**Tape-guided cart with a belt-conveyor top**

**Who needs it**
- Factories and warehouses that move totes between fixed conveyor stations, today by hand trolley.
- They run the carts themselves. Their own fitters repair them, with common hand tools and spares that any dealer stocks.

**What it must do**
- Carry 50 kg in totes of 600 × 400 mm, long side along the travel.
- Dock end-on at stations whose belts run 390 ± 5 mm above the floor. All transfers pass over the same end of the cart.
- Travel at 35 m/min or more; move the tote at 12 m/min or more.
- Follow 30 mm magnetic floor tape.
- Run 8 hours between charges, at 25.2 V and a mean draw of 55 W.

**Limits**
- Overall: 1,000 long, 800 wide and 500 mm high, for the aisles and racks on site.
- Empty mass: 60 kg.

**Site and safety**
- Indoors, dry, smooth concrete, ramps up to 5 %.
- A laden cart stays put on the ramp when its power fails. One person can push a stopped cart clear.
- Driverless-truck standard ISO 3691-4: a cart that touches a person stops without hurting them.

**Upkeep**
- One person changes the battery in 5 minutes.

**Business**
- 200 carts a year, built to order.
- Cost to build: €5,000 or less.
- The maker is a small sheet-metal and machine shop. Its deburring drum takes pieces up to 300 mm long; longer edges are dressed by hand. There is no money for injection or casting tools.

The designer's answer:

**Keeping the drive wheels on the floor**

The cart must turn in aisles, under a conveyor that leaves little height. One steered drive wheel would need two motors as well, and a steering bearing above the wheel. Two driven wheels at mid-length, 508 apart, steer by their difference in speed, and four casters carry the corners.

Rigid wheels would fail at the foot of a ramp. With casters 640 apart and a 5 % kink midway, the middle hangs 640/4 × 0.05 = 8 mm in the air, and drive and brakes go with it. So each wheel sits on a 10 mm steel swing arm that drops 12 mm and rises 8. The pivot lies 240 from the axle and only 45 above the floor, so just 45/240 = 0.19 of the tyre's pull enters its load. A 5.3 N/mm spring, squeezed from 88 to 52, gives 190 N. Over levers of 165 and 240 that is 131 N at the tyre; the drive's own weight brings it to about 180 N. An empty cart of 68 kg then leaves about 310 N on the casters. A nut sets the preload.

Laden, the cart weighs 118 kg, so a 5 % ramp pulls with 58 N, or 2.5 N m at each 175 mm wheel. A 100 W brushless motor through 40:1 gives 10 N m rated, and its spring-applied brake holds 12. At 75 rpm the cart does 41 m/min. Grip is the tighter limit: with caster drag I estimate that the climb needs a floor friction of 0.31. The gearhead's bearings carry the wheel 40 mm out from its face. If half the laden cart rests on one tyre that is 580 N, which the supplier must confirm.

**Stopping within a bumper's stroke**

A safety laser scanner at each end would watch the full-speed stopping distance, but a pair would take a large share of €5,000. So far I use only rubber safety edges with 17 mm of stroke, and ultrasonic sensors that slow the cart to 0.06 m/s when something stands within 0.6 m. From that speed, on the level, it stops within 12 mm: 8 to switch, 1.8 to react, 1.5 to brake. From full speed, at 0.4 × 360 N / 118 kg = 1.2 m/s², it needs 0.69²/2.4 = 0.20 m, which no bumper of this size covers. Two stop buttons and both edges act on one safety relay.

**A short belt that must run both ways**

The belt is 442 wide on rollers only 565 apart. Crowned rollers track a belt this short poorly, and worse when it reverses, so a V strip under each edge runs just outside the rollers' tapered ends. The belt slides on a 1 mm galvanised bed; a row of rollers would add bearings to replace. At a friction of 0.3, 50 kg drags with 147 N, or 4.6 N m at the 63 mm roller. The geared motor gives 12 N m at 72 rpm, 15 m/min.

Belt tension loads the shafts more than the tote does: about 700 N at each end. The 20 mm drive shaft therefore runs in a flange bearing on each side rail, and the gearbox only turns it. With 67 mm from disc to bearing, the bending stress at the disc's keyseat is 46,900/642 = 73 MPa. The keyseat's notch about doubles that to 146, against some 250 that C45 bears in rotating bending. The idler turns on a fixed shaft, and an M10 bolt at each end pulls it tight.

An in-line motor loses on width. The 156 mm motor set behind a 90 mm gearbox would make the cart 849 wide. A right-angle gearbox lays it along the rail, and the overall width is 713.

Two 40 × 40 long rails, two cross rails and two 40 × 80 side rails stack up from the deck at 200. Blocks 18 high bring the belt's top to 391.5. The belt sits toward the transfer end, where it finishes 46 mm behind the bumper's face.

**Making 200 a year without big tools**

The body is laser-cut steel, folded or rolled, welded and powder coated. A moulded cover would need a tool that we can't buy. The shell is two halves of 1.5 mm sheet with rolled R60 corners; they are too long for the drum, so their edges are dressed by hand. The deck is 3 mm aluminium, 6.7 kg lighter than the same plate in steel. Rails are sawn from slotted profile, which leaves a fitter standard nuts and slots to work with. Hubs, pins and posts are turned; pivot and tension blocks are milled. The tyre is vulcanised on to its hub in a small two-part mould.

Motors, casters, bearings, drivers, PLC and sensors are bought. Many of the leads run in slotted ducts, and sheet walls keep the wheels' dirt away from them. The leads from the wheel drives leave in free bends that follow the arms. One round plug on the deck serves the conveyor.

**Getting back in**

The body is welded and coated first. Then come panel devices and casters, wheel drives from below, electrics from above, battery and deck. The conveyor is built on the bench and lowered on as a unit. Its front feet take M8 screws from above. Its rear feet lie under the belt where no driver reaches, so they drop over pegs and lock with a screw from each side. Four screws and the plug free it.

The battery slides in behind a side door with four screws and plugs itself in.

**Check against the brief**

- Payload and tote: the tote fits. There are 450 mm between the rails and 565 mm of flat belt, which a 600 mm tote overhangs by about 18 at each end. The 50 kg hang on the supplier's word for the gearhead's bearings. With the tote's weight at the belt's end, and the cart's own taken as central, the tipping moment is 490 N × 93 mm = 46 N m, against 310 × 300 = 93 from the cart.
- Station height: 391.5 mm, inside the stations' 385 to 395. Against the lowest station that leaves a step of 6.5 mm, which a tote coming on must climb; to be tested.
- Transfer over one end: met; the flat belt ends 80 mm short of the bumper's face, a gap that a 600 mm tote bridges. At the other end the belt stops 201 mm behind the bumper's face, so that end suits only a station that reaches over the deck.
- Travel and belt speed: met, 41 and 15 m/min.
- Tape: two magnetic sensors, 30 mm above the floor; tracking to be tested.
- Eight hours: 25.2 V × 20 Ah / 55 W = 9.2 h with a new pack; one worn below 87 % of its capacity falls short and must be replaced. The 55 W is an estimate without the scanners, to be tested. With them the draw passes your figure, and eight hours allow 63 W from a new pack: that leaves 8 W for the pair, to be checked with their maker.
- Size: met, 880 × 713 × 434 mm, as long as the scanners fit behind the bumpers' faces; that must be checked.
- Mass: missed. The pieces add up to about 68 kg against 60. Would you accept that, with the scanners' weight on top? If not, the welded body must be worked out in aluminium, at a higher price. At the same gauges its 17 kg would lose 17 × (1 − 2.7/7.85) = 11; whether that is stiff enough, and leaves the lighter casters enough load, must be checked.
- Ramp: motor torque and brake torque are met; grip is to be tested. At the top of a 5 % ramp the wheels must rise 8 mm, which uses all their upward travel; the shoulder on the spring posts must go up to leave some spare.
- Pushing clear: a hand switch on a 1.5 m lead, which comes with each cart, frees the brakes only while the pusher holds it. With a latching button a laden cart could run off down a ramp once let go, and a button to be held on the cart's side, 171 above the floor, would be out of the pusher's reach. The switch plugs into a socket there, in place of a bridging plug without which the cart doesn't drive itself. It needs the logic supply: with a flat pack, 24 V must be clipped to the charging bars. The push force is to be tested.
- Contact stop: 14 of 17 mm at creep speed, laden down a 5 % ramp, to be tested. At the friction of 0.31 that the climb needs, (0.31 × 360 − 58) N / 118 kg = 0.45 m/s² is left there, which makes 8 + 1.8 + 4. Slowing from full speed to the creep takes (0.69² − 0.06²)/(2 × 0.45) = 0.53 m there, of the 0.6 that the ultrasonic sensors watch; that leaves 0.1 s for them and the drivers to react, to be tested. Creeping at 0.1 m/s would miss: even at a friction of 0.4, which leaves (144 − 58) N / 118 kg = 0.73 m/s², braking would take 7 mm and the stop 18. Missed beside the bumpers, which are 430 wide on a cart of 713. At full speed the bumper alone misses, and safety rests on the ultrasonic sensors. A safety laser scanner at each end must therefore stop the cart before it reaches anyone across its full width; the ISO 3691-4 assessment must settle the fields, and what protects people beside the bumpers when a station stands in them at docking.
- Battery change in 5 minutes: to be tested.
- Hand tools and stock spares: met for casters, flange bearings and relays. The idler's bearings are stock too, but a fitter needs a press for them. Whether dealers stock the geared motors and their drivers is to be confirmed. The belt, tyres, circuit boards and machined pieces come from us. Would you keep those in store, and an idler with its bearings already in? Two jobs are slow: the electrics lie under the conveyor, and a new belt needs one side rail taken off.
- Cost: not costed; before release the whole cart, scanners included, must be priced against the €5,000. The slotted profile and sheet-metal body serve it; the scanners, which the ultrasonic sensors were to spare us, strain it.
- Volume: no injection or casting tool is needed. The tyre mould, cutting dies and jigs are small, but not costed.

The belt motor's weight also leaves the casters unevenly loaded when empty, by my estimate 108 N each on its side and 49 on the other.

The model that follows has neither the scanners, nor the higher shoulders on the spring posts, nor an aluminium body. Nor does it show the hand switch for the brakes, a loose part to be ordered with its socket. The scanners, the shoulders and the costing hold up its release; the body waits for your answer.

design.py (build123d, millimetres) builds the pieces and their assembly, and ends with product, the parts list, where each made piece names the folder of its shop programs. Its other words: bodies: what moves as one, the first standing still; joins: how the copies of a body hold; joints: a tree, each at 0 in the pose drawn; stops: copies that meet at the end of a range; couples: gears, screws, belts and cables; rolls: how it runs on the floor; springs: their two ends; cables: drawn only; order: each copy with the way it comes from, and how far; show: about six seconds of the product at work; along: threaded on before the wire is fixed; carries: the load of its use; yearly: how many are made in a year; spec: the ratings, loads, sizes and flows of such a product; drives: what moves each axis; tools: tool points with their payload. Part 1 of 4:

FILE: design.py
"""Tape-guided AGV with a belt conveyor on top. x runs across it, y from the speaker end (-) to the port end (+)."""
from functools import cache
from math import acos, asin, atan2, cos, degrees, hypot, radians, sin, sqrt, tan

from build123d import *


MOTOR_SIDE, CHARGING_SIDE = SIDES = (-1, 1)
SPEAKER_END, PORT_END = ENDS = (-1, 1)
CORNERS = [(s, e) for s in SIDES for e in ENDS]
UP, DOWN = (0, 0, 1), (0, 0, -1)
ON_Z = (Align.CENTER, Align.CENTER, Align.MIN)
UNDER_Z = (Align.CENTER, Align.CENTER, Align.MAX)
CLEAR = {3: 3.4, 4: 4.5, 5: 5.5, 6: 6.6, 8: 9, 10: 11}  # ISO 273 medium
PITCH = {3: 0.5, 4: 0.7, 5: 0.8, 6: 1, 8: 1.25, 10: 1.5}
COARSE = {3: 3.6, 4: 4.8, 8: 10}  # ISO 273 coarse, for screws into the welded body
CLINCH, CLINCH_SHANK = {4: (5.4, 7.9, 2), 6: (8.7, 11, 4)}, 0.9  # self-clinching nuts: hole, body, height
SINK = 2.24  # ISO 10642 head over thread
LEAD_IN, SLIP, EASY = 0.5, 0.02, 0.2
EDGE_BREAK = 0.3  # on cut edges that a hand meets

# Body
BODY_W, BODY_L, CORNER_R = 550, 800, 60
SKIRT_Z, DECK_Z = 30, 200
SHELL_T, DECK_T, DECK_GAP, WELD_GAP = 1.5, 3, 0.5, 0.1
SKIN_X, SKIN_Y = BODY_W / 2, BODY_L / 2
WALL_X, WALL_Y = SKIN_X - SHELL_T, SKIN_Y - SHELL_T
CORNER_X, CORNER_Y = SKIN_X - CORNER_R, SKIN_Y - CORNER_R
ARCH_R, LINER_X, OPENING_R = 100, 230, 4
RIM_Z, RIM_T, RIM_W = DECK_Z - DECK_T, 2, 23
DECK_SCREWS = [(s * x, e * y) for x, y in ((246, 371), (102, 385), (258, 176)) for s, e in CORNERS] + [(s * 258, 0) for s in SIDES]
SPARE_HOLES = [(s * 191, e * 212) for s, e in CORNERS]
WINDOW_X, WINDOW_Y, WINDOW_Z, WINDOW_H = 166, 333, 132.5, 15
WINDOW_T, WINDOW_LAP = 3, 7

# Frame
BASE_Z, BASE_T = 73, 3
FLOOR_Z = BASE_Z + BASE_T
RIB_H, TUBE_W, TUBE_WALL, TUBE_L, TUBE_Y = 40, 20, 1.5, 416, 150
STRINGER_T, STRINGER_H, STRINGER_X = 3, 30, 68
OUTRIGGER_L, OUTRIGGER_X = 86, 174
GUSSET, GUSSET_NOSE, GUSSET_XS = (30, 40, 3), 5, (-150, -80, 80, 150)
POST_D, POST_SPIGOT, POST_THREAD = 18, 12, 22
PEG_D, PEG_NECK_D, PEG_NECK_L, PEG_SHORT = 12, 9, 8.5, 1.5  # each rear post ends in a peg, on which its standoff locks
WELL_X, WELL_Y, WELL_T, WELL_TOP = 72, 102, 1, RIM_Z - DECK_GAP  # each wheel drive works in a well, walled off from the electrics
WELL_LEAD_Y, MOTOR_LEAD_Z, BRAKE_LEAD_Z, MOTOR_LEAD_HOLE = 60, 178, 150, 13
SHELF_X, SHELF_Y = (160, 210), 52  # the base plate reaches into the well under the spring
CASTER_X, CASTER_Y, CASTER_D, CASTER_TRAIL, CASTER_PLATE_T = 205, 320, 50, 20, 3
CASTER_HOLES = [(s * 25, e * 17.5) for s, e in CORNERS]
GROMMET_HOLE = 16

# Panel devices
OBSTACLE_X, OBSTACLE_Z, OBSTACLE_FACE, OBSTACLE_BODY = 138, 171, (56, 30, 2), (40, 22, 16)
OBSTACLE_EYES, OBSTACLE_EYE_D, OBSTACLE_SCREWS = 24, 13, 48
SOUNDER_W, SOUNDER_T, SOUNDER_Z, SOUNDER_BACK_D, SOUNDER_SCREWS = 78, 14, 150, 60, 64
PORT_Z, ANTENNA_X, ANTENNA_D, ANTENNA_H, ANTENNA_THREAD, PANEL_THREAD = 172, 53, 50, 13, 12, 22
STOP_Y, STOP_Z, STOP_D, POCKET_W, POCKET_H, POCKET_DEPTH = 276, 158, 40, 56, 54, 22
BUTTON_THREAD, BUTTON_L = 19, 32
BUTTONS = [(MOTOR_SIDE, 208, 178 - 31 * k) for k in range(3)] + [(CHARGING_SIDE, 140 + 35 * k, 171) for k in range(3)]
BACK_OFF, BRAKE_RELEASE = BUTTONS[2:4]
PLC_BUTTONS = [b for b in BUTTONS if b not in (BACK_OFF, BRAKE_RELEASE)]
BREAKER_Y, BREAKER_Z, BREAKER_NOSE, BREAKER_DEPTH = 150, 148, (18, 45), 62
BREAKER_HOLES = [(s * 17, e * 14) for s, e in CORNERS]
DOCK_Y, DOCK_Z = -126, 166
PANEL_PLAY = 0.4
BUMPER_L, BUMPER_H, BUMPER_REACH, BUMPER_Z = 430, 30, 40, 39
# Near an obstacle the cart creeps. Laden, down a 5 % ramp of friction 0.31, it then stops 14 mm into the bumper: 8 to switch, 2 to react, 4 to brake.
CREEP_SPEED, EDGE_TRIP, EDGE_STROKE = 0.06, 8, 17  # m/s and mm
CARRIER_L, CARRIER_W, CARRIER_T, CARRIER_BARB = 410, 14, 6, 0.6
CARRIER_SCREWS, CARRIER_LEAD_X, CARRIER_LEAD_D, LEAD_HOLE = (-180, -60, 60, 180), 130, 10, 8

# Charging block
CHARGE_Y, CHARGE_Z, CHARGE_L, CHARGE_H, CHARGE_T = -226, 150, 158, 68, 11
BAR_L, BAR_W, BAR_T, BAR_SUNK, BAR_R, BAR_PITCH, BAR_SCREWS = 148, 20, 5, 4, 3.5, 40, 60
CHARGE_SCREWS, CHARGE_BORE, CHARGE_BORE_DEPTH = 96, 15, 6
CHARGE_SLOT_L, BAR_PLAY, CHARGE_R = 140, 0.6, 2
TERMINAL_NUT_H, CABLE_LUG_T, CABLE_LUG_L, BARREL_D = 4.7, 1, 20, 5.6
TERMINAL_SLEEVE = (10, 5.3, 8)  # through the block, so that each terminal clamps metal only

# Battery door, and the battery behind it
DOOR_Y, DOOR_Z, DOOR_W, DOOR_H, DOOR_GAP = -212, 142.5, 200, 97, 0.5
DOOR_HOLES = [(s * 94, e * 40) for s, e in CORNERS]
PULL_W, PULL_H, PULL_DEPTH, PULL_WALL, PULL_LAP = 98, 21, 6, 2, 6
STRIP_W, STRIP_H, STRIP_T, STRIP_Y = 18, 96, 3, 98
BATTERY, RUNNER_W, RUNNER_L, RUNNER_PITCH = (260, 170, 80), 20, 250, 120
PAD, PAD_R, PAD_SQUEEZE = (90, 28, 10), 3, 2.5
BATTERY_X = -WALL_X + PULL_DEPTH + PULL_WALL + PAD[2] - PAD_SQUEEZE + BATTERY[0] / 2
BATTERY_Z = FLOOR_Z + RUNNER_W
CAGE_L, CAGE_T, CAGE_PLAY, CAGE_FOOT, CAGE_FLAP = 176, 1.5, 1, 18, (164, 76)
FLARE_L, FLARE_H, FLARE_ANGLE, FLARE_ROOT, RUNNER_RAMP = 14, 60, 30, 6, 45  # they lead the pack in
BLADES, DRAWER, DRAWER_NOSE, DRAWER_FLANGE, DRAWER_SCREWS = (20, 32, 12), (24, 36, 14), 6, 3, 50
DRAWER_Y, DRAWER_Z = 62, BATTERY[2] / 2
CAGE_X = BATTERY_X + BATTERY[0] / 2 + PAD[2] - PAD_SQUEEZE
CAGE_HOLES = [(x, e * (BATTERY[1] / 2 + 13)) for x in (-20, -160) for e in ENDS]

# Wheels
WHEEL_D, TYRE_W, WHEEL_X = 175, 42, 254
AXLE_Z = WHEEL_D / 2
TREAD_NOTCHES, TREAD_NOTCH, SIDEWALL_NOTCH, SHOULDER_R = 56, (2.5, 3, 17), 15, 8
SEAT_D, SEAT_W, LIP_D = 125, 38, 128
DISH_D, DISH_FLOOR_D, BACK_DISH_D, DISH_R, WEB = 116, 102, 112, 3, (-3, 3)
BOSS_D, BOSS = 36, (-28, 8)
HUB_HOLE_D, HUB_HOLES = 12, (39, 8, 15)  # radius, count, first angle
HUB_WASHER_T = 6
AXLE_D, KEY_W, KEYWAY_DEEP, KEYSEAT_DEEP, WHEEL_KEY_L = 15, 5, 2.3, 3, 25  # DIN 6885

# Wheel drives and their suspension
GEARHEAD_X, GEARHEAD_W, GEARHEAD_L, GEARHEAD_PCD, GEARHEAD_PILOT = 214, 90, 60, 104, 40
WHEEL_MOTOR_L, BRAKE_D, BRAKE_L, ENCODER_D, ENCODER_L, MOTOR_SOCKET = 52, 70, 14, 60, 12, (26, 16, 18)
SWING_T, SWING_W, SWING_EYE_R, SWING_TAB = 10, 94, 15, 24
SWING_OUT = GEARHEAD_X + SWING_T
# The arm is long and its pivot low, so that only a fifth of the tyre's pull goes into its load
PIVOT_Y, PIVOT_Z, PIVOT_D, PIVOT_PLAY, PIVOT_END_PLAY = 240, 45, 16, 0.05, 0.4
COLLAR_D, COLLAR_T, PIN_HOLE, PIVOT_WASHER_T = 26, 4, 18, 2
BUSH_D, BUSH_L, BUSH_FLANGE_D, BUSH_FLANGE = 20, 14, 24, 2
BLOCK, BLOCK_BORE, BLOCK_BORE_DEPTH = (32, 72, BASE_Z - SKIRT_Z), 11, 7
BLOCK_HOLES, BLOCK_DOWELS = [(s * 8, e * 19) for s, e in CORNERS], [(0, e * 30) for e in ENDS]
DOWEL_D, DOWEL_L, DOWEL_IN = 6, 14, 10
DOWEL_HOLE, DOWEL_SLOT = 6.1, (8, 6.2)  # in the base plate: one dowel places the block, the other only points it
BLOCK_X, BLOCK_Z = SWING_OUT + COLLAR_T + BUSH_FLANGE + BLOCK[0] / 2, BASE_Z - BLOCK[2] / 2
JOURNAL_L = BLOCK[0] + 2 * BUSH_FLANGE + PIVOT_END_PLAY
LUG, LUG_HOLE, LUG_SEAT, LUG_SCREWS, LUG_THREAD = (44, 44, 16), 18, 2, 28, 14
SPRING_X, SPRING_Y, LUG_Z = GEARHEAD_X - LUG[0] / 2, 75, 93
# 5.3 N/mm, 190 N as fitted: with the drive's own weight each tyre bears 180 N, and the empty cart's casters keep 310 N.
# The preload nut sets each tyre on a scale, by 3.7 N a mm and 6 mm each way. The tyres skid before braking can lift a caster.
SPRING_WIRE, SPRING_D, SPRING_COILS, SPRING_FREE, SPRING_L, SPRING_PLAY = 3.5, 38, 7, 88, 52, 0.6
SPRING_Z = LUG_Z + LUG[2] - LUG_SEAT
STEM_D, STEM_L, STEM_HOLE = 10, 118, 22
BUFFER_D, BUFFER_BORE, BUFFER_H, BUMP_GAP = 24, STEM_D + 1, 8, 6
BUMP_WASHER, BUMP_WASHER_Z = (23, 8.4, 4), SPRING_Z + BUMP_GAP + BUFFER_H  # DIN 6340, on the post's shoulder: the rise doesn't change with the preload
STEM_THREAD = FLOOR_Z + STEM_L - BUMP_WASHER_Z
CAP_T, CAP_BORE, CAP_SPIGOT_D, CAP_SPIGOT_L = 5, 8.5, SPRING_D - 2 * SPRING_WIRE - SPRING_PLAY, 4


def swing_angle(lug_z, buffer_z):
    """How far the arm lifts until that face of the lug meets the rim of a buffer."""
    reach, height = PIVOT_Y - SPRING_Y + BUFFER_D / 2, buffer_z - PIVOT_Z
    return degrees(atan2(height, reach) - asin((lug_z - PIVOT_Z) / hypot(reach, height)))


DROOP, RISE = -swing_angle(LUG_Z, FLOOR_Z + BUFFER_H), swing_angle(SPRING_Z, SPRING_Z + BUMP_GAP)  # 12 down and 8 up at the axle

# Electrics
PANEL, PANEL_Y, PANEL_LAP = (340, 212, 3), 256, 20
PANEL_Z = FLOOR_Z + PANEL[2]
PANEL_HOLES = [(s * 160, PANEL_Y + e * 80) for s, e in CORNERS]
DRIVER, DRIVER_SCREWS, FOOT_T = (118, 76, 33), 110, 3
WHEEL_DRIVERS = [(s * 85, 196) for s in SIDES]
BELT_DRIVER, FUSE, CONTACTOR, CHARGE_RELAY, WAKE_DIODE, POWER_SCREWS = (190, -204), (95, -174), (115, -262), (205, -262), (112, -302), 56
TRICKLE_RELAY, TRICKLE_RESISTOR = (120, -122), (200, -122)
DUCT_Y, DUCT_W, DUCT_H, DUCT_FLOOR, DIN_Y, DIN_L, SCREW_FROM_END = 252, 28, 30, 2, 316, 300, 10
TRUNK_L, TRUNK_W = 200, 20
FRONT_TRUNK, MIDDLE_TRUNK = TRUNKS = ((48, -220), (58, 30))
DIN_W, DIN_H, DIN_TOP = 35, 7.5, PANEL_Z + 52  # EN 60715 TH35-7.5
CONVERTER, SAFETY_RELAY, PLC, RADIO, TERMINALS = (-122, 40), (-78, 45), (6, 120), (83, 30), (121, 42)  # place, width
END_STOP_W = 5
END_STOP_X = TERMINALS[0] + (TERMINALS[1] + END_STOP_W) / 2
GUIDE, GUIDE_Y, GUIDE_SCREWS, GUIDE_SLOT_Z, GUIDE_FOOT_Y = (180, 17, 36), 360, 110, 50, 378
GUIDE_BRACKET = (140, 28, 34, 2)
RFID, RFID_SCREWS = (80, 38), 64
GROMMETS = [(e * 110, e * GUIDE_FOOT_Y) for e in ENDS] + [(70, DOOR_Y)]
BOARD, BOARD_T, BOARD_X, BOARD_LIFT = (110, 140), 1.6, -11, 10
BOARD_HOLES = [(s * 49, e * 64) for s, e in CORNERS]
BOARD_PLUGS = {"obstacle 1": (-33, -61), "guide 1": (-15, -61), "rfid": (0, -61), "obstacle 3": (18, -61), "dock": (35, -61),
               "obstacle 2": (-34, 61), "guide 2": (-17, 61), "obstacle 4": (0, 61), "plc": (25, 61),
               "lamp 1": (-47, -42), "sounder": (-47, -27), "safety": (-47, -10), "supply": (-47, 8), "driver 1": (-47, 25), "lamp 2": (-47, 42),
               "lamp 3": (47, -42), "relays": (47, -21), "load": (47, 0), "driver 2": (47, 25), "lamp 4": (47, 42),
               "brake 1": (-31, 38), "release": (0, 38), "brake 2": (31, 38)}
LAMP_BOARD, LAMP_OUT, LAMP_SCREWS, LAMP_PLUG_Y = (56, 36), 32, 44, -11
LAMP_BRACKET_W, LAMP_BRACKET_T, LAMP_BRACKET_TOP, LAMP_TOE, LAMP_FOOT_SCREWS = 54, 3, 8, 10, 24
SOCKET_X, SOCKET_Y, SOCKET_W, SOCKET_T, SOCKET_HOLE, SOCKET_SCREWS, PLUG_H = -221, -357, 30, 3, 20, 23, 66

# Subframe: profiles of the 40 series, slot 8
PROFILE, PROFILE_R, CORE_D = 40, 3, 6.8
SLOT_W, SLOT_LIP, SLOT_ROOM, SLOT_DEPTH, SLOT_FLOOR, SLOT_STEP = 8.2, 4, 20, 13, 11.4, 1
PROFILE_WALL, CORNER_VOID, CAVITY = 2, 6.6, (36, 16)
END_CAP_T, HEAD_BORE, HEAD_DEPTH = 4, 14, 14
TIE_OUT, TIE_BORE, LONG_TIE_YS, CROSS_TIE_XS, RAIL_TIE_YS = 8, 9, (-320, -230, -80), (-100, 180), (-110, 100, 260)
COUPLER, COUPLER_Y, COUPLER_UP, COUPLER_POLES = (30, 28, 13), 0, 7, 5.5  # joins the belt motor's leads to the loom
STANDOFF_D, STANDOFF_H, LONG_X, STANDOFF_YS = 50, 20, 150, (-331, 130)
PEG_BORE, STANDOFF_SCREWS, PEG_SCREW_L = PEG_D + 1, 32, 20
LONG_L, LONG_Y, CROSS_L, RISER_H, RISER_R = 800, -4, 526, 18, 1
LONG_Z = DECK_Z + STANDOFF_H + PROFILE / 2
CROSS_Z = LONG_Z + PROFILE
FRONT_POSTS, REAR_POSTS = [[(s * LONG_X, y) for s in SIDES] for y in STANDOFF_YS]
STANDOFF_SCREW_YS = [STANDOFF_YS[1] + e * STANDOFF_SCREWS / 2 for e in ENDS]

# Conveyor
RAIL_X, RAIL_L, RAIL_Y, END_PLATE_T = 245, 650, 72, 5
RAIL_Z = CROSS_Z + PROFILE / 2 + RISER_H + PROFILE
RAIL_IN, RAIL_OUT = RAIL_X - PROFILE / 2, RAIL_X + PROFILE / 2
SLOT_Z = RAIL_Z + PROFILE / 2
DRIVE_Y, IDLER_Y = -205, 360
CROSS_YS = (DRIVE_Y, RAIL_Y + RAIL_L / 2 - PROFILE / 2)
ROLLER_D, BELT_W, BELT_T = 63, 442, 2
# A V strip runs under each edge of the belt, just outside the rollers' tapered ends
V_STRIP_W, V_STRIP_H, V_STRIP_LEAN, V_STRIP_IN, V_STRIP_PLAY = 6, 4, 1, 1, 1  # K6
V_STRIP_X = BELT_W / 2 - V_STRIP_IN - V_STRIP_W / 2
ROLLER_L = 2 * (V_STRIP_X - V_STRIP_W / 2 + V_STRIP_LEAN - V_STRIP_PLAY)
ROLLER_WALL, ROLLER_SEAT_D, ROLLER_SEAT_L, ROLLER_COLLAR, PRESS = 3, 57.6, 16, 4, 0.08
ROLLER_TUBE_L, ROLLER_END_L = ROLLER_L - 2 * ROLLER_COLLAR, ROLLER_COLLAR + ROLLER_SEAT_L
DISC_BOSS_D, DISC_BOSS_L, RETAINER_D, RETAINER_T = 36, 9, 28, 7
DISC_KEY_W, DISC_KEY_L, DISC_KEYWAY_DEEP, DISC_KEYSEAT_DEEP, DISC_KEY_X = 6, 25, 2.8, 3.5, 210  # DIN 6885
SHAFT_D, SHAFT_END_X, SHAFT_HOLE, SHAFT_SLOT = 20, 302, 22, (34, 24)
HOLLOW_BORE, HOLLOW_D, HOLLOW_L, SHAFT_SEAT_L, SHAFT_KEY_L, SHAFT_KEY_AT = 17, 30, 86, 84, 40, 36
# The belt is set to 0.2 % stretch, 1 mm on a gauge of 500: it then passes 16 N m, and puts 700 N on each of the idler's bearings.
# These stand out in bosses, close to the rails, so that the shaft tilts in them by 6 arcmin, and by 9 at 0.3 %.
IDLER_BAR, IDLER_SEAT, IDLER_D, IDLER_L, TAKE_UP = 20, 17, 12, 476, 22
IDLER_BEARING, IDLER_RACE, BEARING_PRESS = (35, 10), 22.8, 0.02  # 6003
IDLER_BOSS_D, IDLER_BOSS_L, IDLER_LIP, IDLER_FLOAT = 48, 8, 2, 0.5
SLEEVE_D, SLEEVE_FLANGE_D, SLEEVE_FLANGE = 15, 21, 3
IDLER_BEARING_X = ROLLER_L / 2 + IDLER_BOSS_L - IDLER_LIP
IDLER_SHOULDERS, IDLER_SEATS = [2 * (x - IDLER_FLOAT) for x in (IDLER_BEARING_X - IDLER_BEARING[1], IDLER_BEARING_X)]
TENSIONER, TENSIONER_EYE, TENSIONER_POCKET = (35, 36, 15.4), 10, 11
IDLER_SLOT, RAIL_THREAD, BED_BORE, BED_THREAD = (80, SLEEVE_D + 0.6), 20, 9, 16
TENSIONER_X = RAIL_X - TENSIONER[0] / 2
SLEEVE_L = TENSIONER_X - IDLER_BEARING_X - 0.3
BED_T, BED_FLANGE, BED_BAR, BED_SPAN, BED_SCREWS, BED_GROOVE = 1, 18, (10, 20), 465, (-170, 0, 170), (10, 4)
BED_W = 2 * V_STRIP_X - BED_GROOVE[0]
BED_BAR_YS = [RAIL_Y + BED_SPAN * (k / 3 - 0.5) for k in range(4)]
HAT_L, HAT_H, HAT_DEPTH, HAT_T, HAT_FLANGE, HAT_SCREWS = 108, 118, 36, 3, 36, 82
HAT_PLAY = 1  # taken up by shims over the lower flange
GEARBOX_X = -RAIL_OUT - HAT_DEPTH
GEARBOX_W, GEARBOX_PCD, GEARBOX_FLANGE, GEARBOX_H, NOSE_TAPER = 104, 120, 16, 90, 0.94
FLUTE_AT, FLUTE_R, NECK = 100, 49, (16, 70, 84)
STAGE_L, MOTOR_OFFSET, MOTOR_FLANGE_T, MOTOR_D, MOTOR_L, BELL_L = 78, 58, 6, 86, 112, 38
COVER_D, COVER_T, COVER_SCREWS, BRUSH_AT = 66, 9, 52, 23
COVER_POCKET_W, COVER_POCKET_ARC, COVER_POCKET_DEPTH = 7, 30, 5
BEARING_BOLTS, BEARING_D, BEARING_FLANGE, BEARING_H, RING_D, RING_H = 71.5, 61, 11, 20, 29, 28  # SBLF204
OUTER_RING = (47, 14)
BEARING_TILT = degrees(asin(PROFILE / BEARING_BOLTS))
JACK_Y, JACK_LEG, JACK_FOOT, JACK_H, JACK_T, JACK_OUT, JACK_SCREW_Y, JACK_L = -139, 26, 28, 76, 3, 16, -120, 45
EYE, EYE_YS, EYE_Z, EYE_SCREWS = (32, 21, 12), (-94, 380), 422, 25.4
EYE_BRACKET_T, EYE_BRACKET_DROP, EYE_OUT, EYE_SCREW_IN, LENS_L, LENS_OFF = 2, 54, 10, 18, 21, 3.5


def across(side):
    return (side, 0, 0)


def along(end):
    return (0, end, 0)


def at(x, y, z, way=UP, spin=0):
    """A place whose z points along way; on an upright face its y points up."""
    x_dir = Vector(1, 0, 0) if way[2] else Vector(UP).cross(Vector(way))
    return Plane((x, y, z), x_dir, way).location * Rot(0, 0, spin)


def pair(pitch):
    return [(s * pitch / 2, 0) for s in SIDES]


def square_on(circle):
    """Four holes at the corners of a square, on a bolt circle."""
    return [(s * circle / sqrt(8), e * circle / sqrt(8)) for s, e in CORNERS]


def lamp_place(side, end):
    """The back of a lamp board, looking out through its corner."""
    out = LAMP_OUT / sqrt(2)
    return at(side * (CORNER_X + out), end * (CORNER_Y + out), WINDOW_Z, (side, end, 0))


LAMP_FEET = [lamp_place(*c) * Pos(s * LAMP_FOOT_SCREWS / 2, 0, LAMP_TOE / 4) for c in CORNERS for s in SIDES]
LAMP_FEET = [(p.position.X, p.position.Y) for p in LAMP_FEET]
POWER_HOLES = [(x + s * POWER_SCREWS / 2, y) for x, y in (FUSE, CONTACTOR, CHARGE_RELAY, WAKE_DIODE, TRICKLE_RELAY, TRICKLE_RESISTOR) for s in SIDES]
BOARD_FEET = [(BOARD_X + x, y) for x, y in BOARD_HOLES]
BELT_DRIVER_HOLES = [(BELT_DRIVER[0] + s * DRIVER_SCREWS / 2, BELT_DRIVER[1]) for s in SIDES]
WHEEL_DRIVER_HOLES = [(x + s * DRIVER_SCREWS / 2, y) for x, y in WHEEL_DRIVERS for s in SIDES]
DIN_HOLES = [(s * (DIN_L / 2 - SCREW_FROM_END), y) for y in (DIN_Y, DUCT_Y) for s in SIDES]
TRUNK_HOLES = [(x, y + e * (TRUNK_L / 2 - SCREW_FROM_END)) for x, y in TRUNKS for e in ENDS]
GUIDE_HOLES = [(s * GUIDE_SCREWS / 2, e * GUIDE_FOOT_Y) for s, e in CORNERS]
RFID_HOLES = [(s * RFID_SCREWS / 2, DOOR_Y + e * RFID_SCREWS / 2) for s, e in CORNERS]
CAGE_FEET = [(CAGE_X + x, DOOR_Y + y) for x, y in CAGE_HOLES]
CASTER_FEET = [(s * CASTER_X + x, e * CASTER_Y + y) for s, e in CORNERS for x, y in CASTER_HOLES]
BLOCK_FEET, DOWEL_FEET = [[(s * BLOCK_X + x, PIVOT_Y + y) for s in SIDES for x, y in holes] for holes in (BLOCK_HOLES, BLOCK_DOWELS)]
SOCKET_HOLES = [(SOCKET_X + s * SOCKET_SCREWS / 2, SOCKET_Y + e * SOCKET_SCREWS / 2) for s, e in CORNERS]
NUTS_UNDER_FLOOR = PANEL_HOLES + POWER_HOLES + BELT_DRIVER_HOLES + CAGE_FEET + TRUNK_HOLES
NUTS_ON_FLOOR = GUIDE_HOLES + RFID_HOLES
NUTS_UNDER_PANEL = WHEEL_DRIVER_HOLES + DIN_HOLES


# ---------------------------------------------------------------- sketches that several pieces share

def body_outline(inset):
    with BuildSketch() as outline:
        RectangleRounded(BODY_W - 2 * inset, BODY_L - 2 * inset, CORNER_R - inset)
    return outline.sketch


def arch(radius):
    """The wheel arch in y and z, open at the skirt."""
    with BuildSketch() as opening:
        with Locations((0, AXLE_Z)):
            Circle(radius)
            Rectangle(2 * radius, 2 * radius, align=(Align.CENTER, Align.MAX))
    return opening.sketch


def folded(points, thickness, plane=Plane.XY):
    """The section of bent sheet round its middle line; each inside radius is one thickness."""
    line = [Vector(p) for p in points]
    ways = [(b - a).normalized() for a, b in zip(line, line[1:])]
    lefts = [Vector(-w.Y, w.X) * thickness / 2 for w in ways]
    shifts = [lefts[0], *((a + b) / (1 + a.normalized().dot(b.normalized())) for a, b in zip(lefts, lefts[1:])), lefts[-1]]
    with BuildSketch(plane) as section:
        with BuildLine():
            Polyline(*(p + s for p, s in zip(line, shifts)), *[p - s for p, s in zip(line, shifts)][::-1], close=True)
        make_face()
        for corner, shift, a, b in zip(line[1:], shifts[1:], ways, ways[1:]):
            inward = shift if a.cross(b).Z > 0 else -shift
            fillet(section.vertices().sort_by_distance(corner + inward)[0], thickness)
            fillet(section.vertices().sort_by_distance(corner - inward)[0], 2 * thickness)
    return section.sketch


def turned(points):
    """Half a section as (radius, height), to be revolved about z."""
    with BuildSketch(Plane.XZ) as section:
        with BuildLine():
            Polyline(*points, close=True)
        make_face()
    return section.sketch


def drilled(d, depth, z, way):
    """Half the section of a blind tapped hole that enters the face at z, with its tap drill's cone."""
    return turned([(0, z), (d / 2, z), (d / 2, z + way * depth), (0, z + way * (depth + 0.3 * d))])


def slotted_section(cells):
    """Profile 40 x 40 (one cell) or 40 x 80 (two): slots 8, cores 6.8 for M8."""
    half, lip, floor = PROFILE / 2, PROFILE / 2 - SLOT_LIP, PROFILE / 2 - SLOT_DEPTH
    knee = floor + (SLOT_ROOM - SLOT_FLOOR) / 2
    hook, skin = SLOT_W / 2 + PROFILE_WALL, half - PROFILE_WALL
    mouth = [(SLOT_W / 2 + SLOT_STEP, half + 1), (SLOT_W / 2 + SLOT_STEP, half - SLOT_STEP), (SLOT_W / 2, half - SLOT_STEP)]
    flank = [*mouth, (SLOT_W / 2, lip), (hook, lip), (hook, skin), (SLOT_ROOM / 2, skin), (SLOT_ROOM / 2, knee), (SLOT_FLOOR / 2, floor)]
    cores = [(k - (cells - 1) / 2) * PROFILE for k in range(cells)]
    slots = [Location((0, y), a) for y in cores for a in (90, -90)] + [Location((0, cores[-1]), 0), Location((0, cores[0]), 180)]
    with BuildSketch() as section:
        RectangleRounded(PROFILE, cells * PROFILE, PROFILE_R)
        with Locations(*slots):
            Polygon(*flank[::-1], *[(-x, y) for x, y in flank], align=None, mode=Mode.SUBTRACT)
        with Locations(*[(0, y) for y in cores]):
            Circle(CORE_D / 2, mode=Mode.SUBTRACT)
        with GridLocations(PROFILE - 10, cells * PROFILE - 10, 2, 2):
            RectangleRounded(CORNER_VOID, CORNER_VOID, 1.5, mode=Mode.SUBTRACT)
        if cells == 2:
            wall = [(CAVITY[0] / 2, CAVITY[1] / 2), (11, CAVITY[1] / 2), (6, half - floor)]
            upper = wall + [(-x, y) for x, y in wall[::-1]]
            Polygon(*upper, *[(-x, -y) for x, y in upper], align=None, mode=Mode.SUBTRACT)
    return section.sketch


# ---------------------------------------------------------------- the welded body

def shell_half(end):
    """One end of the shell, with the openings that both ends have."""
    with BuildPart() as shell:
        with BuildSketch(Plane.XY.offset(SKIRT_Z)):
            add(body_outline(0))
            add(body_outline(SHELL_T), mode=Mode.SUBTRACT)
            with Locations((0, end * SKIN_Y)):
                Rectangle(2 * BODY_W, BODY_L, mode=Mode.INTERSECT)
        extrude(amount=DECK_Z - SKIRT_Z)
        with BuildSketch(Plane.YZ):
            add(arch(ARCH_R))
        extrude(amount=BODY_W, both=True, mode=Mode.SUBTRACT)
        with Locations(*[(s * (WINDOW_X + CORNER_R), end * (WINDOW_Y + CORNER_R), WINDOW_Z) for s in SIDES]):
            Box(2 * CORNER_R, 2 * CORNER_R, WINDOW_H, mode=Mode.SUBTRACT)
        with BuildSketch(Plane.XZ.offset(-end * SKIN_Y)):
            with Locations(*[(s * OBSTACLE_X, OBSTACLE_Z) for s in SIDES]):
                RectangleRounded(OBSTACLE_BODY[0] + PANEL_PLAY, OBSTACLE_BODY[1] + PANEL_PLAY, 3)
                with GridLocations(OBSTACLE_SCREWS, 0, 2, 1):
                    Circle(CLEAR[3] / 2)
            with Locations(*[(x, BUMPER_Z) for x in CARRIER_SCREWS]):
                Circle(CLEAR[4] / 2)
            with Locations((end * CARRIER_LEAD_X, BUMPER_Z)):
                Circle(LEAD_HOLE / 2)
        extrude(amount=SHELL_T, both=True, mode=Mode.SUBTRACT)
    return shell.part


def rolled_front_shell():
    with BuildPart() as shell:
        add(shell_half(SPEAKER_END))
        with BuildSketch(Plane.XZ.offset(SKIN_Y)):
            with Locations((0, SOUNDER_Z)):
                Circle(SOUNDER_BACK_D / 2 + 1)
                with GridLocations(SOUNDER_SCREWS, SOUNDER_SCREWS, 2, 2):
                    Circle(CLEAR[4] / 2)
        extrude(amount=SHELL_T, both=True, mode=Mode.SUBTRACT)
        with BuildSketch(Plane.YZ.offset(-SKIN_X)):
            with Locations((DOOR_Y, DOOR_Z)):
                RectangleRounded(DOOR_W, DOOR_H, OPENING_R)
        extrude(amount=SHELL_T, both=True, mode=Mode.SUBTRACT)
        with BuildSketch(Plane.YZ.offset(SKIN_X)):
            with Locations((CHARGE_Y, CHARGE_Z)):
                with GridLocations(0, BAR_PITCH, 1, 2):
                    SlotOverall(CHARGE_SLOT_L, BAR_W)
                with GridLocations(CHARGE_SCREWS, 0, 2, 1):
                    Circle(CLEAR[5] / 2)
            with Locations((DOCK_Y, DOCK_Z)):
                Circle((ANTENNA_THREAD + PANEL_PLAY) / 2)
        extrude(amount=SHELL_T, both=True, mode=Mode.SUBTRACT)
    return shell.part


def rolled_rear_shell():
    with BuildPart() as shell:
        add(shell_half(PORT_END))
        with BuildSketch(Plane.XZ.offset(-SKIN_Y)):
            with Locations((0, PORT_Z)):
                Circle((PANEL_THREAD + PANEL_PLAY) / 2)
                with GridLocations(2 * ANTENNA_X, 0, 2, 1):
                    Circle((ANTENNA_THREAD + PANEL_PLAY) / 2)
        extrude(amount=SHELL_T, both=True, mode=Mode.SUBTRACT)
        for side in SIDES:
            with BuildSketch(Plane.YZ.offset(side * SKIN_X)):
                with Locations((STOP_Y, STOP_Z)):
                    RectangleRounded(POCKET_W, POCKET_H, OPENING_R)
                with Locations(*[(y, z) for s, y, z in BUTTONS if s == side]):
                    Circle((BUTTON_THREAD + PANEL_PLAY) / 2)
                if side == MOTOR_SIDE:
                    with Locations((BREAKER_Y, BREAKER_Z)):
                        Rectangle(BREAKER_NOSE[0] + PANEL_PLAY, BREAKER_NOSE[1] + PANEL_PLAY)
                        with Locations(*BREAKER_HOLES):
                            Circle(CLEAR[3] / 2)
            extrude(amount=SHELL_T, both=True, mode=Mode.SUBTRACT)
    return shell.part


def dressed_shell(rolled):
    """Both edges are broken at the top and the skirt, and the outer one at the arches, windows, door and stop pockets."""
    outline = body_outline(0).wire()
    with BuildPart() as shell:
        add(rolled)
        skin = [f for f in shell.faces() if outline.distance_to((f.center().X, f.center().Y)) < WELD_GAP]
        outer = ShapeList(e for f in skin for e in f.edges())
        rims = [e for z in (SKIRT_Z, DECK_Z) for e in shell.edges().filter_by_position(Axis.Z, z, z) if e.length > 2 * SHELL_T]
        arches = [e for e in outer if WELD_GAP < abs(e.center().Y) < ARCH_R + WELD_GAP and e not in rims]
        windows = [e for e in outer.filter_by(Plane.XY) if abs(abs(e.center().Z - WINDOW_Z) - WINDOW_H / 2) < WELD_GAP]
        openings = [e for f in skin for w in f.inner_wires() if min(w.bounding_box().size.Y, w.bounding_box().size.Z) > STOP_D for e in w.edges()]
        chamfer(rims + arches + windows + openings, EDGE_BREAK)
    return shell.part


def make_front_shell():
    return dressed_shell(rolled_front_shell())


def make_rear_shell():
    return dressed_shell(rolled_rear_shell())


def make_base_plate():
    """Open only in the two wells; the electrical plate covers its one window."""
    openings = ((WELL_X, SHELF_X[0], WELL_Y), (WELL_X, BODY_W, SHELF_Y), (SHELF_X[1], BODY_W, WELL_Y))
    with BuildPart() as plate:
        with BuildSketch() as blank:
            add(body_outline(SHELL_T + WELD_GAP))
            for inner, outer, rear in openings:
                with Locations((0, (rear - WELL_Y) / 2)), GridLocations(inner + outer, 0, 2, 1):
                    RectangleRounded(outer - inner, rear + WELL_Y, 4, mode=Mode.SUBTRACT)
            with Locations((0, PANEL_Y)):
                RectangleRounded(PANEL[0] - 2 * PANEL_LAP, PANEL[1] - 2 * PANEL_LAP, 10, mode=Mode.SUBTRACT)
            for d, places in ((CLINCH[6][0], CASTER_FEET + BLOCK_FEET), (CLINCH[4][0], NUTS_UNDER_FLOOR + NUTS_ON_FLOOR), (3, BOARD_FEET),
                              (CLEAR[3], LAMP_FEET), (GROMMET_HOLE, GROMMETS), (POST_SPIGOT + EASY, FRONT_POSTS + REAR_POSTS),
                              (DOWEL_HOLE, DOWEL_FEET[::2]), (CLEAR[6], [(s * SPRING_X, SPRING_Y) for s in SIDES])):
                with Locations(*places):
                    Circle(d / 2, mode=Mode.SUBTRACT)
            with Locations(*DOWEL_FEET[1::2]):
                SlotOverall(*DOWEL_SLOT, rotation=90, mode=Mode.SUBTRACT)
        extrude(blank.sketch, amount=BASE_T)
    return plate.part


def box_tube(length, w, h):
    with BuildPart() as tube:
        with BuildSketch(Plane.YZ):
            RectangleRounded(w, h, 2 * TUBE_WALL)
            RectangleRounded(w - 2 * TUBE_WALL, h - 2 * TUBE_WALL, TUBE_WALL, mode=Mode.SUBTRACT)
        extrude(amount=length / 2, both=True)
    return tube.part


def make_cross_tube():
    return box_tube(TUBE_L, TUBE_W, RIB_H)


def make_battery_runner():
    """Its end at the door is cut to a ramp."""
    with BuildPart() as runner:
        add(box_tube(RUNNER_L + 2 * RUNNER_W, RUNNER_W, RUNNER_W))
        split(bisect_by=Plane.YZ.offset(RUNNER_L / 2), keep=Keep.BOTTOM)
        split(bisect_by=Plane((-RUNNER_L / 2, 0, 0), z_dir=(1, 0, -tan(radians(RUNNER_RAMP)))))
    return runner.part


def make_outrigger():
    """Leads the load of a spring post into the rear cross tube."""
    return box_tube(OUTRIGGER_L, TUBE_W, RIB_H)


def make_stringer():
    with BuildPart() as bar:
        Box(STRINGER_T, 2 * TUBE_Y - TUBE_W, STRINGER_H)
    return bar.part


def make_skirt_gusset():
    """Backs a bumper. x = 0 lies on the skirt, y = 0 under the base plate."""
    (reach, drop, t), nose = GUSSET, GUSSET_NOSE
    with BuildPart() as gusset:
        with BuildSketch():
            Polygon((-nose, 0), (-reach, 0), (-reach, -nose), (-nose, -drop), (0, -drop), (0, -nose), align=None)
        extrude(amount=t / 2, both=True)
    return gusset.part


def plain_post():
    with BuildPart() as post:
        Cylinder(POST_D / 2, RIM_Z - FLOOR_Z, align=ON_Z)
        Cylinder(POST_SPIGOT / 2, BASE_T - LEAD_IN, align=UNDER_Z)
        chamfer(post.edges().filter_by(GeomType.CIRCLE).sort_by(Axis.Z)[0], LEAD_IN)
    return post.part


def make_deck_post():
    with BuildPart() as post:
        add(plain_post())
        chamfer(post.edges().filter_by(GeomType.CIRCLE).sort_by(Axis.Z)[-1], LEAD_IN)
        revolve(drilled(8, POST_THREAD, RIM_Z - FLOOR_Z, -1), Axis.Z, mode=Mode.SUBTRACT)
    return post.part


def make_peg_post():
    """Under the belt no driver reaches from above: the standoff drops over this peg, and a screw from the side locks in its neck."""
    deck = DECK_Z - FLOOR_Z
    with BuildPart() as post:
        add(plain_post())
        Cylinder(PEG_D / 2, deck + STANDOFF_H - PEG_SHORT, align=ON_Z)
        chamfer(post.edges().filter_by(GeomType.CIRCLE).sort_by(Axis.Z)[-1], PEG_SHORT)
        with Locations((0, 0, deck + STANDOFF_H / 2)):
            Cylinder(PEG_D / 2, PEG_NECK_L, mode=Mode.SUBTRACT)
            Cylinder(PEG_NECK_D / 2, PEG_NECK_L)
    return post.part


def under_rim():
    """Room for the deck rim in a wall of the well."""
    with BuildPart() as room:
        with Locations((WALL_X, 0, WELL_TOP)):
            Box(2 * (RIM_W + DECK_GAP), BODY_L, 2 * RIM_T)
    return room.part


def make_wheel_box():
    """Two walls of a well, from the base plate to the deck."""
    x, y = WELL_X - WELL_T / 2, WELL_Y + WELL_T / 2
    with BuildPart() as box:
        extrude(folded([(WALL_X, -y), (x, -y), (x, WELL_Y + WELL_T)], WELL_T, Plane.XY.offset(FLOOR_Z)), amount=WELL_TOP - FLOOR_Z, dir=UP)
        add(under_rim(), mode=Mode.SUBTRACT)
        for z, d in ((MOTOR_LEAD_Z, MOTOR_LEAD_HOLE), (BRAKE_LEAD_Z, LEAD_HOLE)):
            with Locations(at(WELL_X, WELL_LEAD_Y, z, across(1))):
                Hole(d / 2)
    return box.part


def make_wheel_box_end():
    """The third wall of a well."""
    with BuildPart() as wall:
        with Locations((WELL_X, WELL_Y, FLOOR_Z)):
            Box(WALL_X - WELL_X, WELL_T, WELL_TOP - FLOOR_Z, align=Align.MIN)
        add(under_rim(), mode=Mode.SUBTRACT)
    return wall.part


def make_arch_liner():
    with BuildPart() as liner:
        with BuildSketch(Plane.YZ):
            add(arch(ARCH_R + SHELL_T))
            add(arch(ARCH_R), mode=Mode.SUBTRACT)
            with Locations((0, SKIRT_Z)):
                Rectangle(BODY_L, DECK_Z, align=(Align.CENTER, Align.MIN), mode=Mode.INTERSECT)
        extrude(amount=WALL_X - LINER_X)
    return liner.part


def make_stop_pocket():
    """A folded tray that shields the stop button; z = 0 is its floor."""
    depth, t = POCKET_DEPTH - SHELL_T, SHELL_T
    with BuildPart() as pocket:
        for plane, span, width in ((Plane.XZ, POCKET_W, POCKET_H), (Plane.YZ, POCKET_H, POCKET_W)):
            half = (span + t) / 2
            extrude(folded([(-half, depth), (-half, -t / 2), (half, -t / 2), (half, depth)], t, plane), amount=width / 2 - t, both=True)
        with GridLocations(POCKET_W, POCKET_H, 2, 2):
            Box(4 * t, 4 * t, 4 * t, mode=Mode.SUBTRACT)  # corner reliefs
        Hole((PANEL_THREAD + PANEL_PLAY) / 2)
    return pocket.part


def make_door_strip():
    with BuildPart() as strip:
        with BuildSketch():
            RectangleRounded(STRIP_W, STRIP_H, 2)
            with Locations(*[(x - STRIP_Y, y) for x, y in DOOR_HOLES if x > 0]):
                Circle(3 / 2, mode=Mode.SUBTRACT)
        extrude(amount=STRIP_T)
    return strip.part


def make_deck_rim():
    with BuildPart() as rim:
        with BuildSketch():
            add(body_outline(SHELL_T + WELD_GAP))
            add(body_outline(SHELL_T + RIM_W), mode=Mode.SUBTRACT)
            with Locations(*DECK_SCREWS):
                Circle(CLINCH[4][0] / 2, mode=Mode.SUBTRACT)
        extrude(amount=RIM_T)
    return rim.part


# ---------------------------------------------------------------- covers and what the body carries

def make_deck():
    with BuildPart() as deck:
        with BuildSketch():
            add(body_outline(SHELL_T + DECK_GAP))
            for d, places in ((COARSE[8], FRONT_POSTS), (PEG_D + 2, REAR_POSTS), (5, SPARE_HOLES), (3, SOCKET_HOLES), (SOCKET_HOLE, [(SOCKET_X, SOCKET_Y)])):
                with Locations(*places):
                    Circle(d / 2, mode=Mode.SUBTRACT)
        extrude(amount=DECK_T)
        with Locations(*[(x, y, DECK_T) for x, y in DECK_SCREWS]):
            CounterSinkHole(COARSE[4] / 2, SINK * 4 / 2, counter_sink_angle=90)
    return deck.part


def make_battery_door():
    with BuildPart() as door:
        with BuildSketch():
            RectangleRounded(DOOR_W - 2 * DOOR_GAP, DOOR_H - 2 * DOOR_GAP, OPENING_R - DOOR_GAP)
            Rectangle(PULL_W, PULL_H, mode=Mode.SUBTRACT)
            with Locations((0, DOOR_GAP - DOOR_H / 2)):
                Rectangle(12, 4, mode=Mode.SUBTRACT)  # notch to prise it out
            with Locations(*DOOR_HOLES):
                Circle(COARSE[3] / 2, mode=Mode.SUBTRACT)
        extrude(amount=SHELL_T)
    return door.part


def make_door_pull():
    with BuildPart() as pull:
        with BuildSketch():
            RectangleRounded(PULL_W + 2 * PULL_LAP, PULL_H + 2 * PULL_LAP, 3)
        extrude(amount=-PULL_DEPTH - PULL_WALL)
        with BuildSketch():
            RectangleRounded(PULL_W, PULL_H, 1)
        extrude(amount=-PULL_DEPTH, mode=Mode.SUBTRACT)
    return pull.part


def make_battery_pad():
    with BuildPart() as pad:
        with BuildSketch():
            RectangleRounded(PAD[0], PAD[1], PAD_R)
        extrude(amount=PAD[2])
    return pad.part

def make_battery_cage():
    """A hat over the battery; x = 0 is the inside of the flap that stops it and carries its connector."""
    t, half = CAGE_T, BATTERY[1] / 2 + CAGE_PLAY + CAGE_T / 2
    top = RUNNER_W + BATTERY[2] + CAGE_PLAY + t / 2
    hat = [(-half - CAGE_FOOT, t / 2), (-half, t / 2), (-half, top), (half, top), (half, t / 2), (half + CAGE_FOOT, t / 2)]
    mouth, lean = -3 * t - CAGE_L, radians(FLARE_ANGLE)
    flare = [(mouth, half), (mouth - FLARE_ROOT, half), (mouth - FLARE_ROOT - FLARE_L * cos(lean), half + FLARE_L * sin(lean))]
    with BuildPart() as cage:
        extrude(folded(hat, t, Plane.YZ.offset(-3 * t)), amount=CAGE_L, dir=across(-1))
        for e in ENDS:
            extrude(folded([(x, e * y) for x, y in flare], t, Plane.XY.offset(RUNNER_W + BATTERY[2] / 2)), amount=FLARE_H / 2, both=True)
        extrude(folded([(-4 * t, top), (t / 2, top), (t / 2, top - CAGE_FLAP[1])], t, Plane.XZ), amount=CAGE_FLAP[0] / 2, both=True)
        with Locations(*CAGE_HOLES):
            Hole(CLEAR[4] / 2)
        with BuildSketch(Plane.YZ):
            with Locations((DRAWER_Y, RUNNER_W + DRAWER_Z)):
                RectangleRounded(DRAWER[0] + 1, DRAWER[1] + 1, 1)
                with GridLocations(0, DRAWER_SCREWS, 1, 2):
                    Circle(COARSE[3] / 2)
        extrude(amount=t, mode=Mode.SUBTRACT)
    return cage.part


def make_corner_window():
    """Bent round the corner's centre, and bonded behind the slot in the shell."""
    r = CORNER_R - SHELL_T
    with BuildPart() as window:
        with BuildSketch():
            RectangleRounded(6 * r, 6 * r, r, align=Align.MAX)
            with Locations((-WINDOW_T, -WINDOW_T)):
                RectangleRounded(5 * r, 5 * r, r - WINDOW_T, align=Align.MAX, mode=Mode.SUBTRACT)
            Rectangle(WALL_X - WINDOW_X + WINDOW_LAP, WALL_Y - WINDOW_Y + WINDOW_LAP, align=Align.MAX, mode=Mode.INTERSECT)
        extrude(amount=WINDOW_H / 2 + WINDOW_LAP, both=True)
    return window.part


def make_lamp_bracket():
    """z = 0 is the back of the lamp board, and y points up."""
    t, floor = LAMP_BRACKET_T, FLOOR_Z - WINDOW_Z
    back = -BOARD_LIFT - t / 2
    with BuildPart() as bracket:
        extrude(folded([(LAMP_BRACKET_TOP, back), (floor + t / 2, back), (floor + t / 2, LAMP_TOE)], t, Plane.YZ), amount=LAMP_BRACKET_W / 2, both=True)
        with Locations(*pair(LAMP_SCREWS), *[at(x, floor, LAMP_TOE / 4, along(1)) for x, _ in pair(LAMP_FOOT_SCREWS)]):
            Hole(3 / 2)
    return bracket.part


def bare_board(size, holes):
    with BuildPart() as board:
        with BuildSketch():
            Rectangle(*size)
            with Locations(*holes):
                Circle(3.2 / 2, mode=Mode.SUBTRACT)
        extrude(amount=BOARD_T)
    return board.part


def make_lamp_board():
    return bare_board(LAMP_BOARD, [(s * LAMP_SCREWS / 2, 0) for s in SIDES])


def make_interface_board():
    return bare_board(BOARD, BOARD_HOLES)


def make_electrical_plate():
    with BuildPart() as plate:
        with BuildSketch():
            RectangleRounded(PANEL[0], PANEL[1], 5)
            for d, places in ((CLEAR[4], PANEL_HOLES), (CLINCH[4][0], NUTS_UNDER_PANEL)):
                with Locations(*[(x, y - PANEL_Y) for x, y in places]):
                    Circle(d / 2, mode=Mode.SUBTRACT)
        extrude(amount=PANEL[2])
    return plate.part


def make_guide_bracket():
    length, foot, drop, t = GUIDE_BRACKET
    with BuildPart() as bracket:
        extrude(folded([(foot, -t / 2), (t / 2, -t / 2), (t / 2, -drop)], t, Plane.YZ), amount=length / 2, both=True)
        with Locations(*[(s * GUIDE_SCREWS / 2, GUIDE_FOOT_Y - GUIDE_Y) for s in SIDES]):
            Hole(CLEAR[4] / 2)
        with BuildSketch(Plane.XZ):
            with Locations(*[(s * GUIDE_SCREWS / 2, GUIDE_SLOT_Z - BASE_Z) for s in SIDES]):
                SlotCenterToCenter(8, CLEAR[4], rotation=90)  # sets the sensor's height
        extrude(amount=t, both=True, mode=Mode.SUBTRACT)
    return bracket.part


def carrier_outline(play=0):
    """The bumper's foot as (height, reach), with a barb and its lead-in on each side."""
    half = CARRIER_W / 2 + play
    edge = [(half, 0), (half, CARRIER_T / 2), (half + CARRIER_BARB, CARRIER_T / 2), (half + CARRIER_BARB, CARRIER_T - 2), (half - 1, CARRIER_T)]
    return edge + [(-u, v) for u, v in edge[::-1]]


def make_bumper_carrier():
    with BuildPart() as carrier:
        with BuildSketch(Plane.YZ):
            Polygon(*carrier_outline(), align=None)
        extrude(amount=CARRIER_L / 2, both=True)
        with Locations(*[(x, 0) for x in CARRIER_SCREWS]):
            Hole(4 / 2)
        with GridLocations(2 * CARRIER_LEAD_X, 0, 2, 1):
            Hole(CARRIER_LEAD_D / 2)
    return carrier.part


def make_charging_block():
    with BuildPart() as block:
        with BuildSketch():
            RectangleRounded(CHARGE_L, CHARGE_H, CHARGE_R)
        extrude(amount=CHARGE_T)
        with BuildSketch(Plane.XY.offset(CHARGE_T)):
            with GridLocations(0, BAR_PITCH, 1, 2):
                RectangleRounded(BAR_L + BAR_PLAY, BAR_W + BAR_PLAY, BAR_R)
        extrude(amount=-BAR_SUNK, mode=Mode.SUBTRACT)
        with Locations((0, 0, CHARGE_T)):
            with GridLocations(2 * BAR_SCREWS, BAR_PITCH, 2, 2):
                Hole(CLEAR[5] / 2)
            with GridLocations(0, BAR_PITCH, 1, 2):
                Hole((TERMINAL_SLEEVE[0] + EASY) / 2)
            with GridLocations(CHARGE_SCREWS, 0, 2, 1):
                CounterBoreHole(CLEAR[5] / 2, CHARGE_BORE / 2, CHARGE_BORE_DEPTH)
    return block.part


def make_charging_bar():
    with BuildPart() as bar:
        with BuildSketch():
            RectangleRounded(BAR_L, BAR_W, BAR_R)
        extrude(amount=BAR_T)
        with Locations((0, 0, BAR_T)), GridLocations(BAR_SCREWS, 0, 3, 1):
            CounterSinkHole(CLEAR[5] / 2, SINK * 5 / 2, counter_sink_angle=90)
    return bar.part


# ---------------------------------------------------------------- wheels and suspension

def make_wheel_hub():
    """z points outboard from the middle of the tyre."""
    seat, face = SEAT_D / 2, TYRE_W / 2
    with BuildPart() as hub:
        revolve(turned([(0, BOSS[0]), (BOSS_D / 2, BOSS[0]), (BOSS_D / 2, -SEAT_W / 2), (seat, -SEAT_W / 2),
                        (seat, SEAT_W / 2), (LIP_D / 2, SEAT_W / 2), (LIP_D / 2, face), (0, face)]), Axis.Z)
        with BuildSketch(Plane.XZ) as dishes:
            Polygon((0, face), (0, BOSS[1]), (BOSS_D / 2, BOSS[1]), (BOSS_D / 2, WEB[1]), (DISH_FLOOR_D / 2, WEB[1]), (DISH_D / 2, face), align=None)
            Polygon((BOSS_D / 2, WEB[0]), (BOSS_D / 2, -SEAT_W / 2), (BACK_DISH_D / 2, -SEAT_W / 2), (BACK_DISH_D / 2, WEB[0]), align=None)
            fillet([v for v in dishes.vertices() if WEB[0] - 0.1 < v.Y < WEB[1] + 0.1], DISH_R)
        revolve(dishes.sketch, Axis.Z, mode=Mode.SUBTRACT)
        Hole(AXLE_D / 2)
        chamfer(hub.edges().filter_by(GeomType.CIRCLE).group_by(Axis.Z)[0].sort_by(SortBy.RADIUS)[0], LEAD_IN)
        Box(AXLE_D / 2 + KEYWAY_DEEP, KEY_W, 2 * TYRE_W, align=(Align.MIN, Align.CENTER, Align.CENTER), mode=Mode.SUBTRACT)
        with PolarLocations(*HUB_HOLES):
            Hole(HUB_HOLE_D / 2)
    return hub.part


def make_tyre():
    """Vulcanised on to its hub."""
    r, half, bead = WHEEL_D / 2, TYRE_W / 2, LIP_D / 2 + 1
    deep, wide, long = TREAD_NOTCH
    with BuildPart() as notch:
        with BuildSketch(Plane.XZ):
            Polygon((r - SIDEWALL_NOTCH, half), (r - deep, half - SHOULDER_R + deep), (r - deep, half - long), (r + 1, half - long), (r + 1, half), align=None)
        extrude(amount=wide / 2, both=True)
    with BuildPart() as tyre:
        Cylinder(r, TYRE_W)
        fillet(tyre.edges().filter_by(GeomType.CIRCLE), SHOULDER_R)
        with Locations(at(0, 0, 0), at(0, 0, 0, DOWN)), PolarLocations(0, TREAD_NOTCHES, 90 / TREAD_NOTCHES):
            add(notch.part, mode=Mode.SUBTRACT)  # staggered notches run over each shoulder
        with Locations(at(0, 0, SEAT_W / 2), at(0, 0, -SEAT_W / 2, DOWN)):
            Cone(bead, bead + 5, half - SEAT_W / 2, align=ON_Z, mode=Mode.SUBTRACT)
        Hole(SEAT_D / 2)
    return tyre.part


def end_washer(d, thickness, screw):
    with BuildPart() as washer:
        Cylinder(d / 2, thickness, align=ON_Z)
        chamfer(washer.edges().sort_by(Axis.Z)[-1], LEAD_IN)
        with Locations((0, 0, thickness)):
            CounterSinkHole(CLEAR[screw] / 2, SINK * screw / 2, counter_sink_angle=90)
    return washer.part


def make_hub_washer():
    return end_washer(BOSS_D, HUB_WASHER_T, 6)


def make_swing_plate():
    """The axle is its origin; x runs along the cart and y up."""
    pivot, lug = (PIVOT_Y, PIVOT_Z - AXLE_Z), (SPRING_Y, LUG_Z + LUG[2] / 2 - AXLE_Z)
    with BuildPart() as plate:
        with BuildSketch() as blank:
            Rectangle(SWING_W, SWING_W)
            with Locations((pivot[0] / 2, pivot[1])):
                SlotCenterToCenter(pivot[0], 2 * SWING_EYE_R)
            with Locations((0, lug[1])):
                Rectangle(lug[0] + LUG[1] / 2, SWING_TAB, align=(Align.MIN, Align.CENTER))
            fillet([v for v in blank.vertices() if v.X < pivot[0] - 1 and v.Y > pivot[1]] + [blank.vertices().sort_by_distance((-SWING_W, -SWING_W))[0]], 6)
            Circle(GEARHEAD_PILOT / 2 + 0.2, mode=Mode.SUBTRACT)
            for d, places in ((CLEAR[6], square_on(GEARHEAD_PCD)), (PIVOT_D, [pivot]), (CLEAR[5], [(lug[0] + s * LUG_SCREWS / 2, lug[1]) for s in SIDES])):
                with Locations(*places):
                    Circle(d / 2, mode=Mode.SUBTRACT)
        extrude(blank.sketch, amount=SWING_T / 2, both=True)
    return plate.part


def make_pivot_pin():
    """z = 0 is the face of the collar that bears on the swing plate."""
    top, bottom = SWING_T - LEAD_IN, -COLLAR_T - JOURNAL_L
    with BuildPart() as pin:
        Cylinder(COLLAR_D / 2, COLLAR_T, align=UNDER_Z)
        Cylinder((PIVOT_D - SLIP) / 2, top, align=ON_Z)
        Cylinder((PIVOT_D - PIVOT_PLAY) / 2, -bottom, align=UNDER_Z)
        rims = pin.edges().filter_by(GeomType.CIRCLE).sort_by(Axis.Z)
        chamfer([rims[0], rims[-1]], LEAD_IN)
        revolve(drilled(8, PIN_HOLE, top, -1), Axis.Z, mode=Mode.SUBTRACT)
        revolve(drilled(8, PIN_HOLE, bottom, 1), Axis.Z, mode=Mode.SUBTRACT)
    return pin.part


def make_pivot_block():
    """Hangs under the base plate; two dowels set the wheel's direction."""
    length, _, height = BLOCK
    with BuildPart() as block:
        Box(*BLOCK)
        with Locations((0, 0, PIVOT_Z - BLOCK_Z)):
            Cylinder(BUSH_D / 2, length, rotation=(0, 90, 0), mode=Mode.SUBTRACT)
        with Locations(*from_above(BLOCK_DOWELS, height / 2)):
            Cylinder(DOWEL_D / 2, DOWEL_IN + 1, align=UNDER_Z, mode=Mode.SUBTRACT)
        chamfer(block.edges().filter_by(GeomType.CIRCLE).filter_by(lambda e: e.radius > DOWEL_D or e.arc_center.Z > height / 2 - 1), LEAD_IN)
        with Locations(*from_below(BLOCK_HOLES, -height / 2)):
            CounterBoreHole(CLEAR[6] / 2, BLOCK_BORE / 2, BLOCK_BORE_DEPTH)
    return block.part


def make_spring_lug():
    """x = 0 lies on the swing plate."""
    with BuildPart() as lug:
        Box(*LUG, align=(Align.MAX, Align.CENTER, Align.CENTER))
        with Locations((-LUG[0] / 2, 0, LUG[2] / 2)):
            CounterBoreHole(LUG_HOLE / 2, (SPRING_D + SPRING_PLAY) / 2, LUG_SEAT)
        with Locations(*[at(0, s * LUG_SCREWS / 2, 0, across(1)) for s in SIDES]):
            Cylinder(5 / 2, LUG_THREAD, align=UNDER_Z, mode=Mode.SUBTRACT)
    return lug.part


def make_spring_post():
    with BuildPart() as post:
        Cylinder(STEM_D / 2, STEM_L - STEM_THREAD, align=ON_Z)
        Cylinder(8 / 2, STEM_L, align=ON_Z)
        chamfer(post.edges().filter_by(GeomType.CIRCLE).sort_by(Axis.Z)[-1], 1)
        revolve(drilled(6, STEM_HOLE, 0, 1), Axis.Z, mode=Mode.SUBTRACT)
    return post.part


def make_spring_cap():
    """The spring bears on z = 0; the cap slides on the post, and the preload nut sets its height."""
    with BuildPart() as cap:
        Cylinder(SPRING_D / 2, CAP_T, align=ON_Z)
        Cylinder(CAP_SPIGOT_D / 2, CAP_SPIGOT_L, align=UNDER_Z)
        chamfer(cap.edges().filter_by(GeomType.CIRCLE).sort_by(Axis.Z)[0], 1)
        Hole(CAP_BORE / 2)
        chamfer(cap.edges().filter_by(GeomType.CIRCLE).group_by(Axis.Z)[0].sort_by(SortBy.RADIUS)[0], LEAD_IN)
    return cap.part


def ring(outer, inner, height):
    with BuildPart() as part:
        Cylinder(outer / 2, height, align=ON_Z)
        Hole(inner / 2)
    return part.part


def make_droop_buffer():
    """The same ring ends the rise."""
    return ring(BUFFER_D, BUFFER_BORE, BUFFER_H)


def make_suspension_spring():
    return ring(SPRING_D, SPRING_D - 2 * SPRING_WIRE, SPRING_L)


# ---------------------------------------------------------------- subframe and conveyor

def plain_standoff(bore):
    with BuildPart() as standoff:
        Cylinder(STANDOFF_D / 2, STANDOFF_H, align=ON_Z)
        chamfer(standoff.edges().filter_by(GeomType.CIRCLE), LEAD_IN)
        Hole(bore / 2)
    return standoff.part
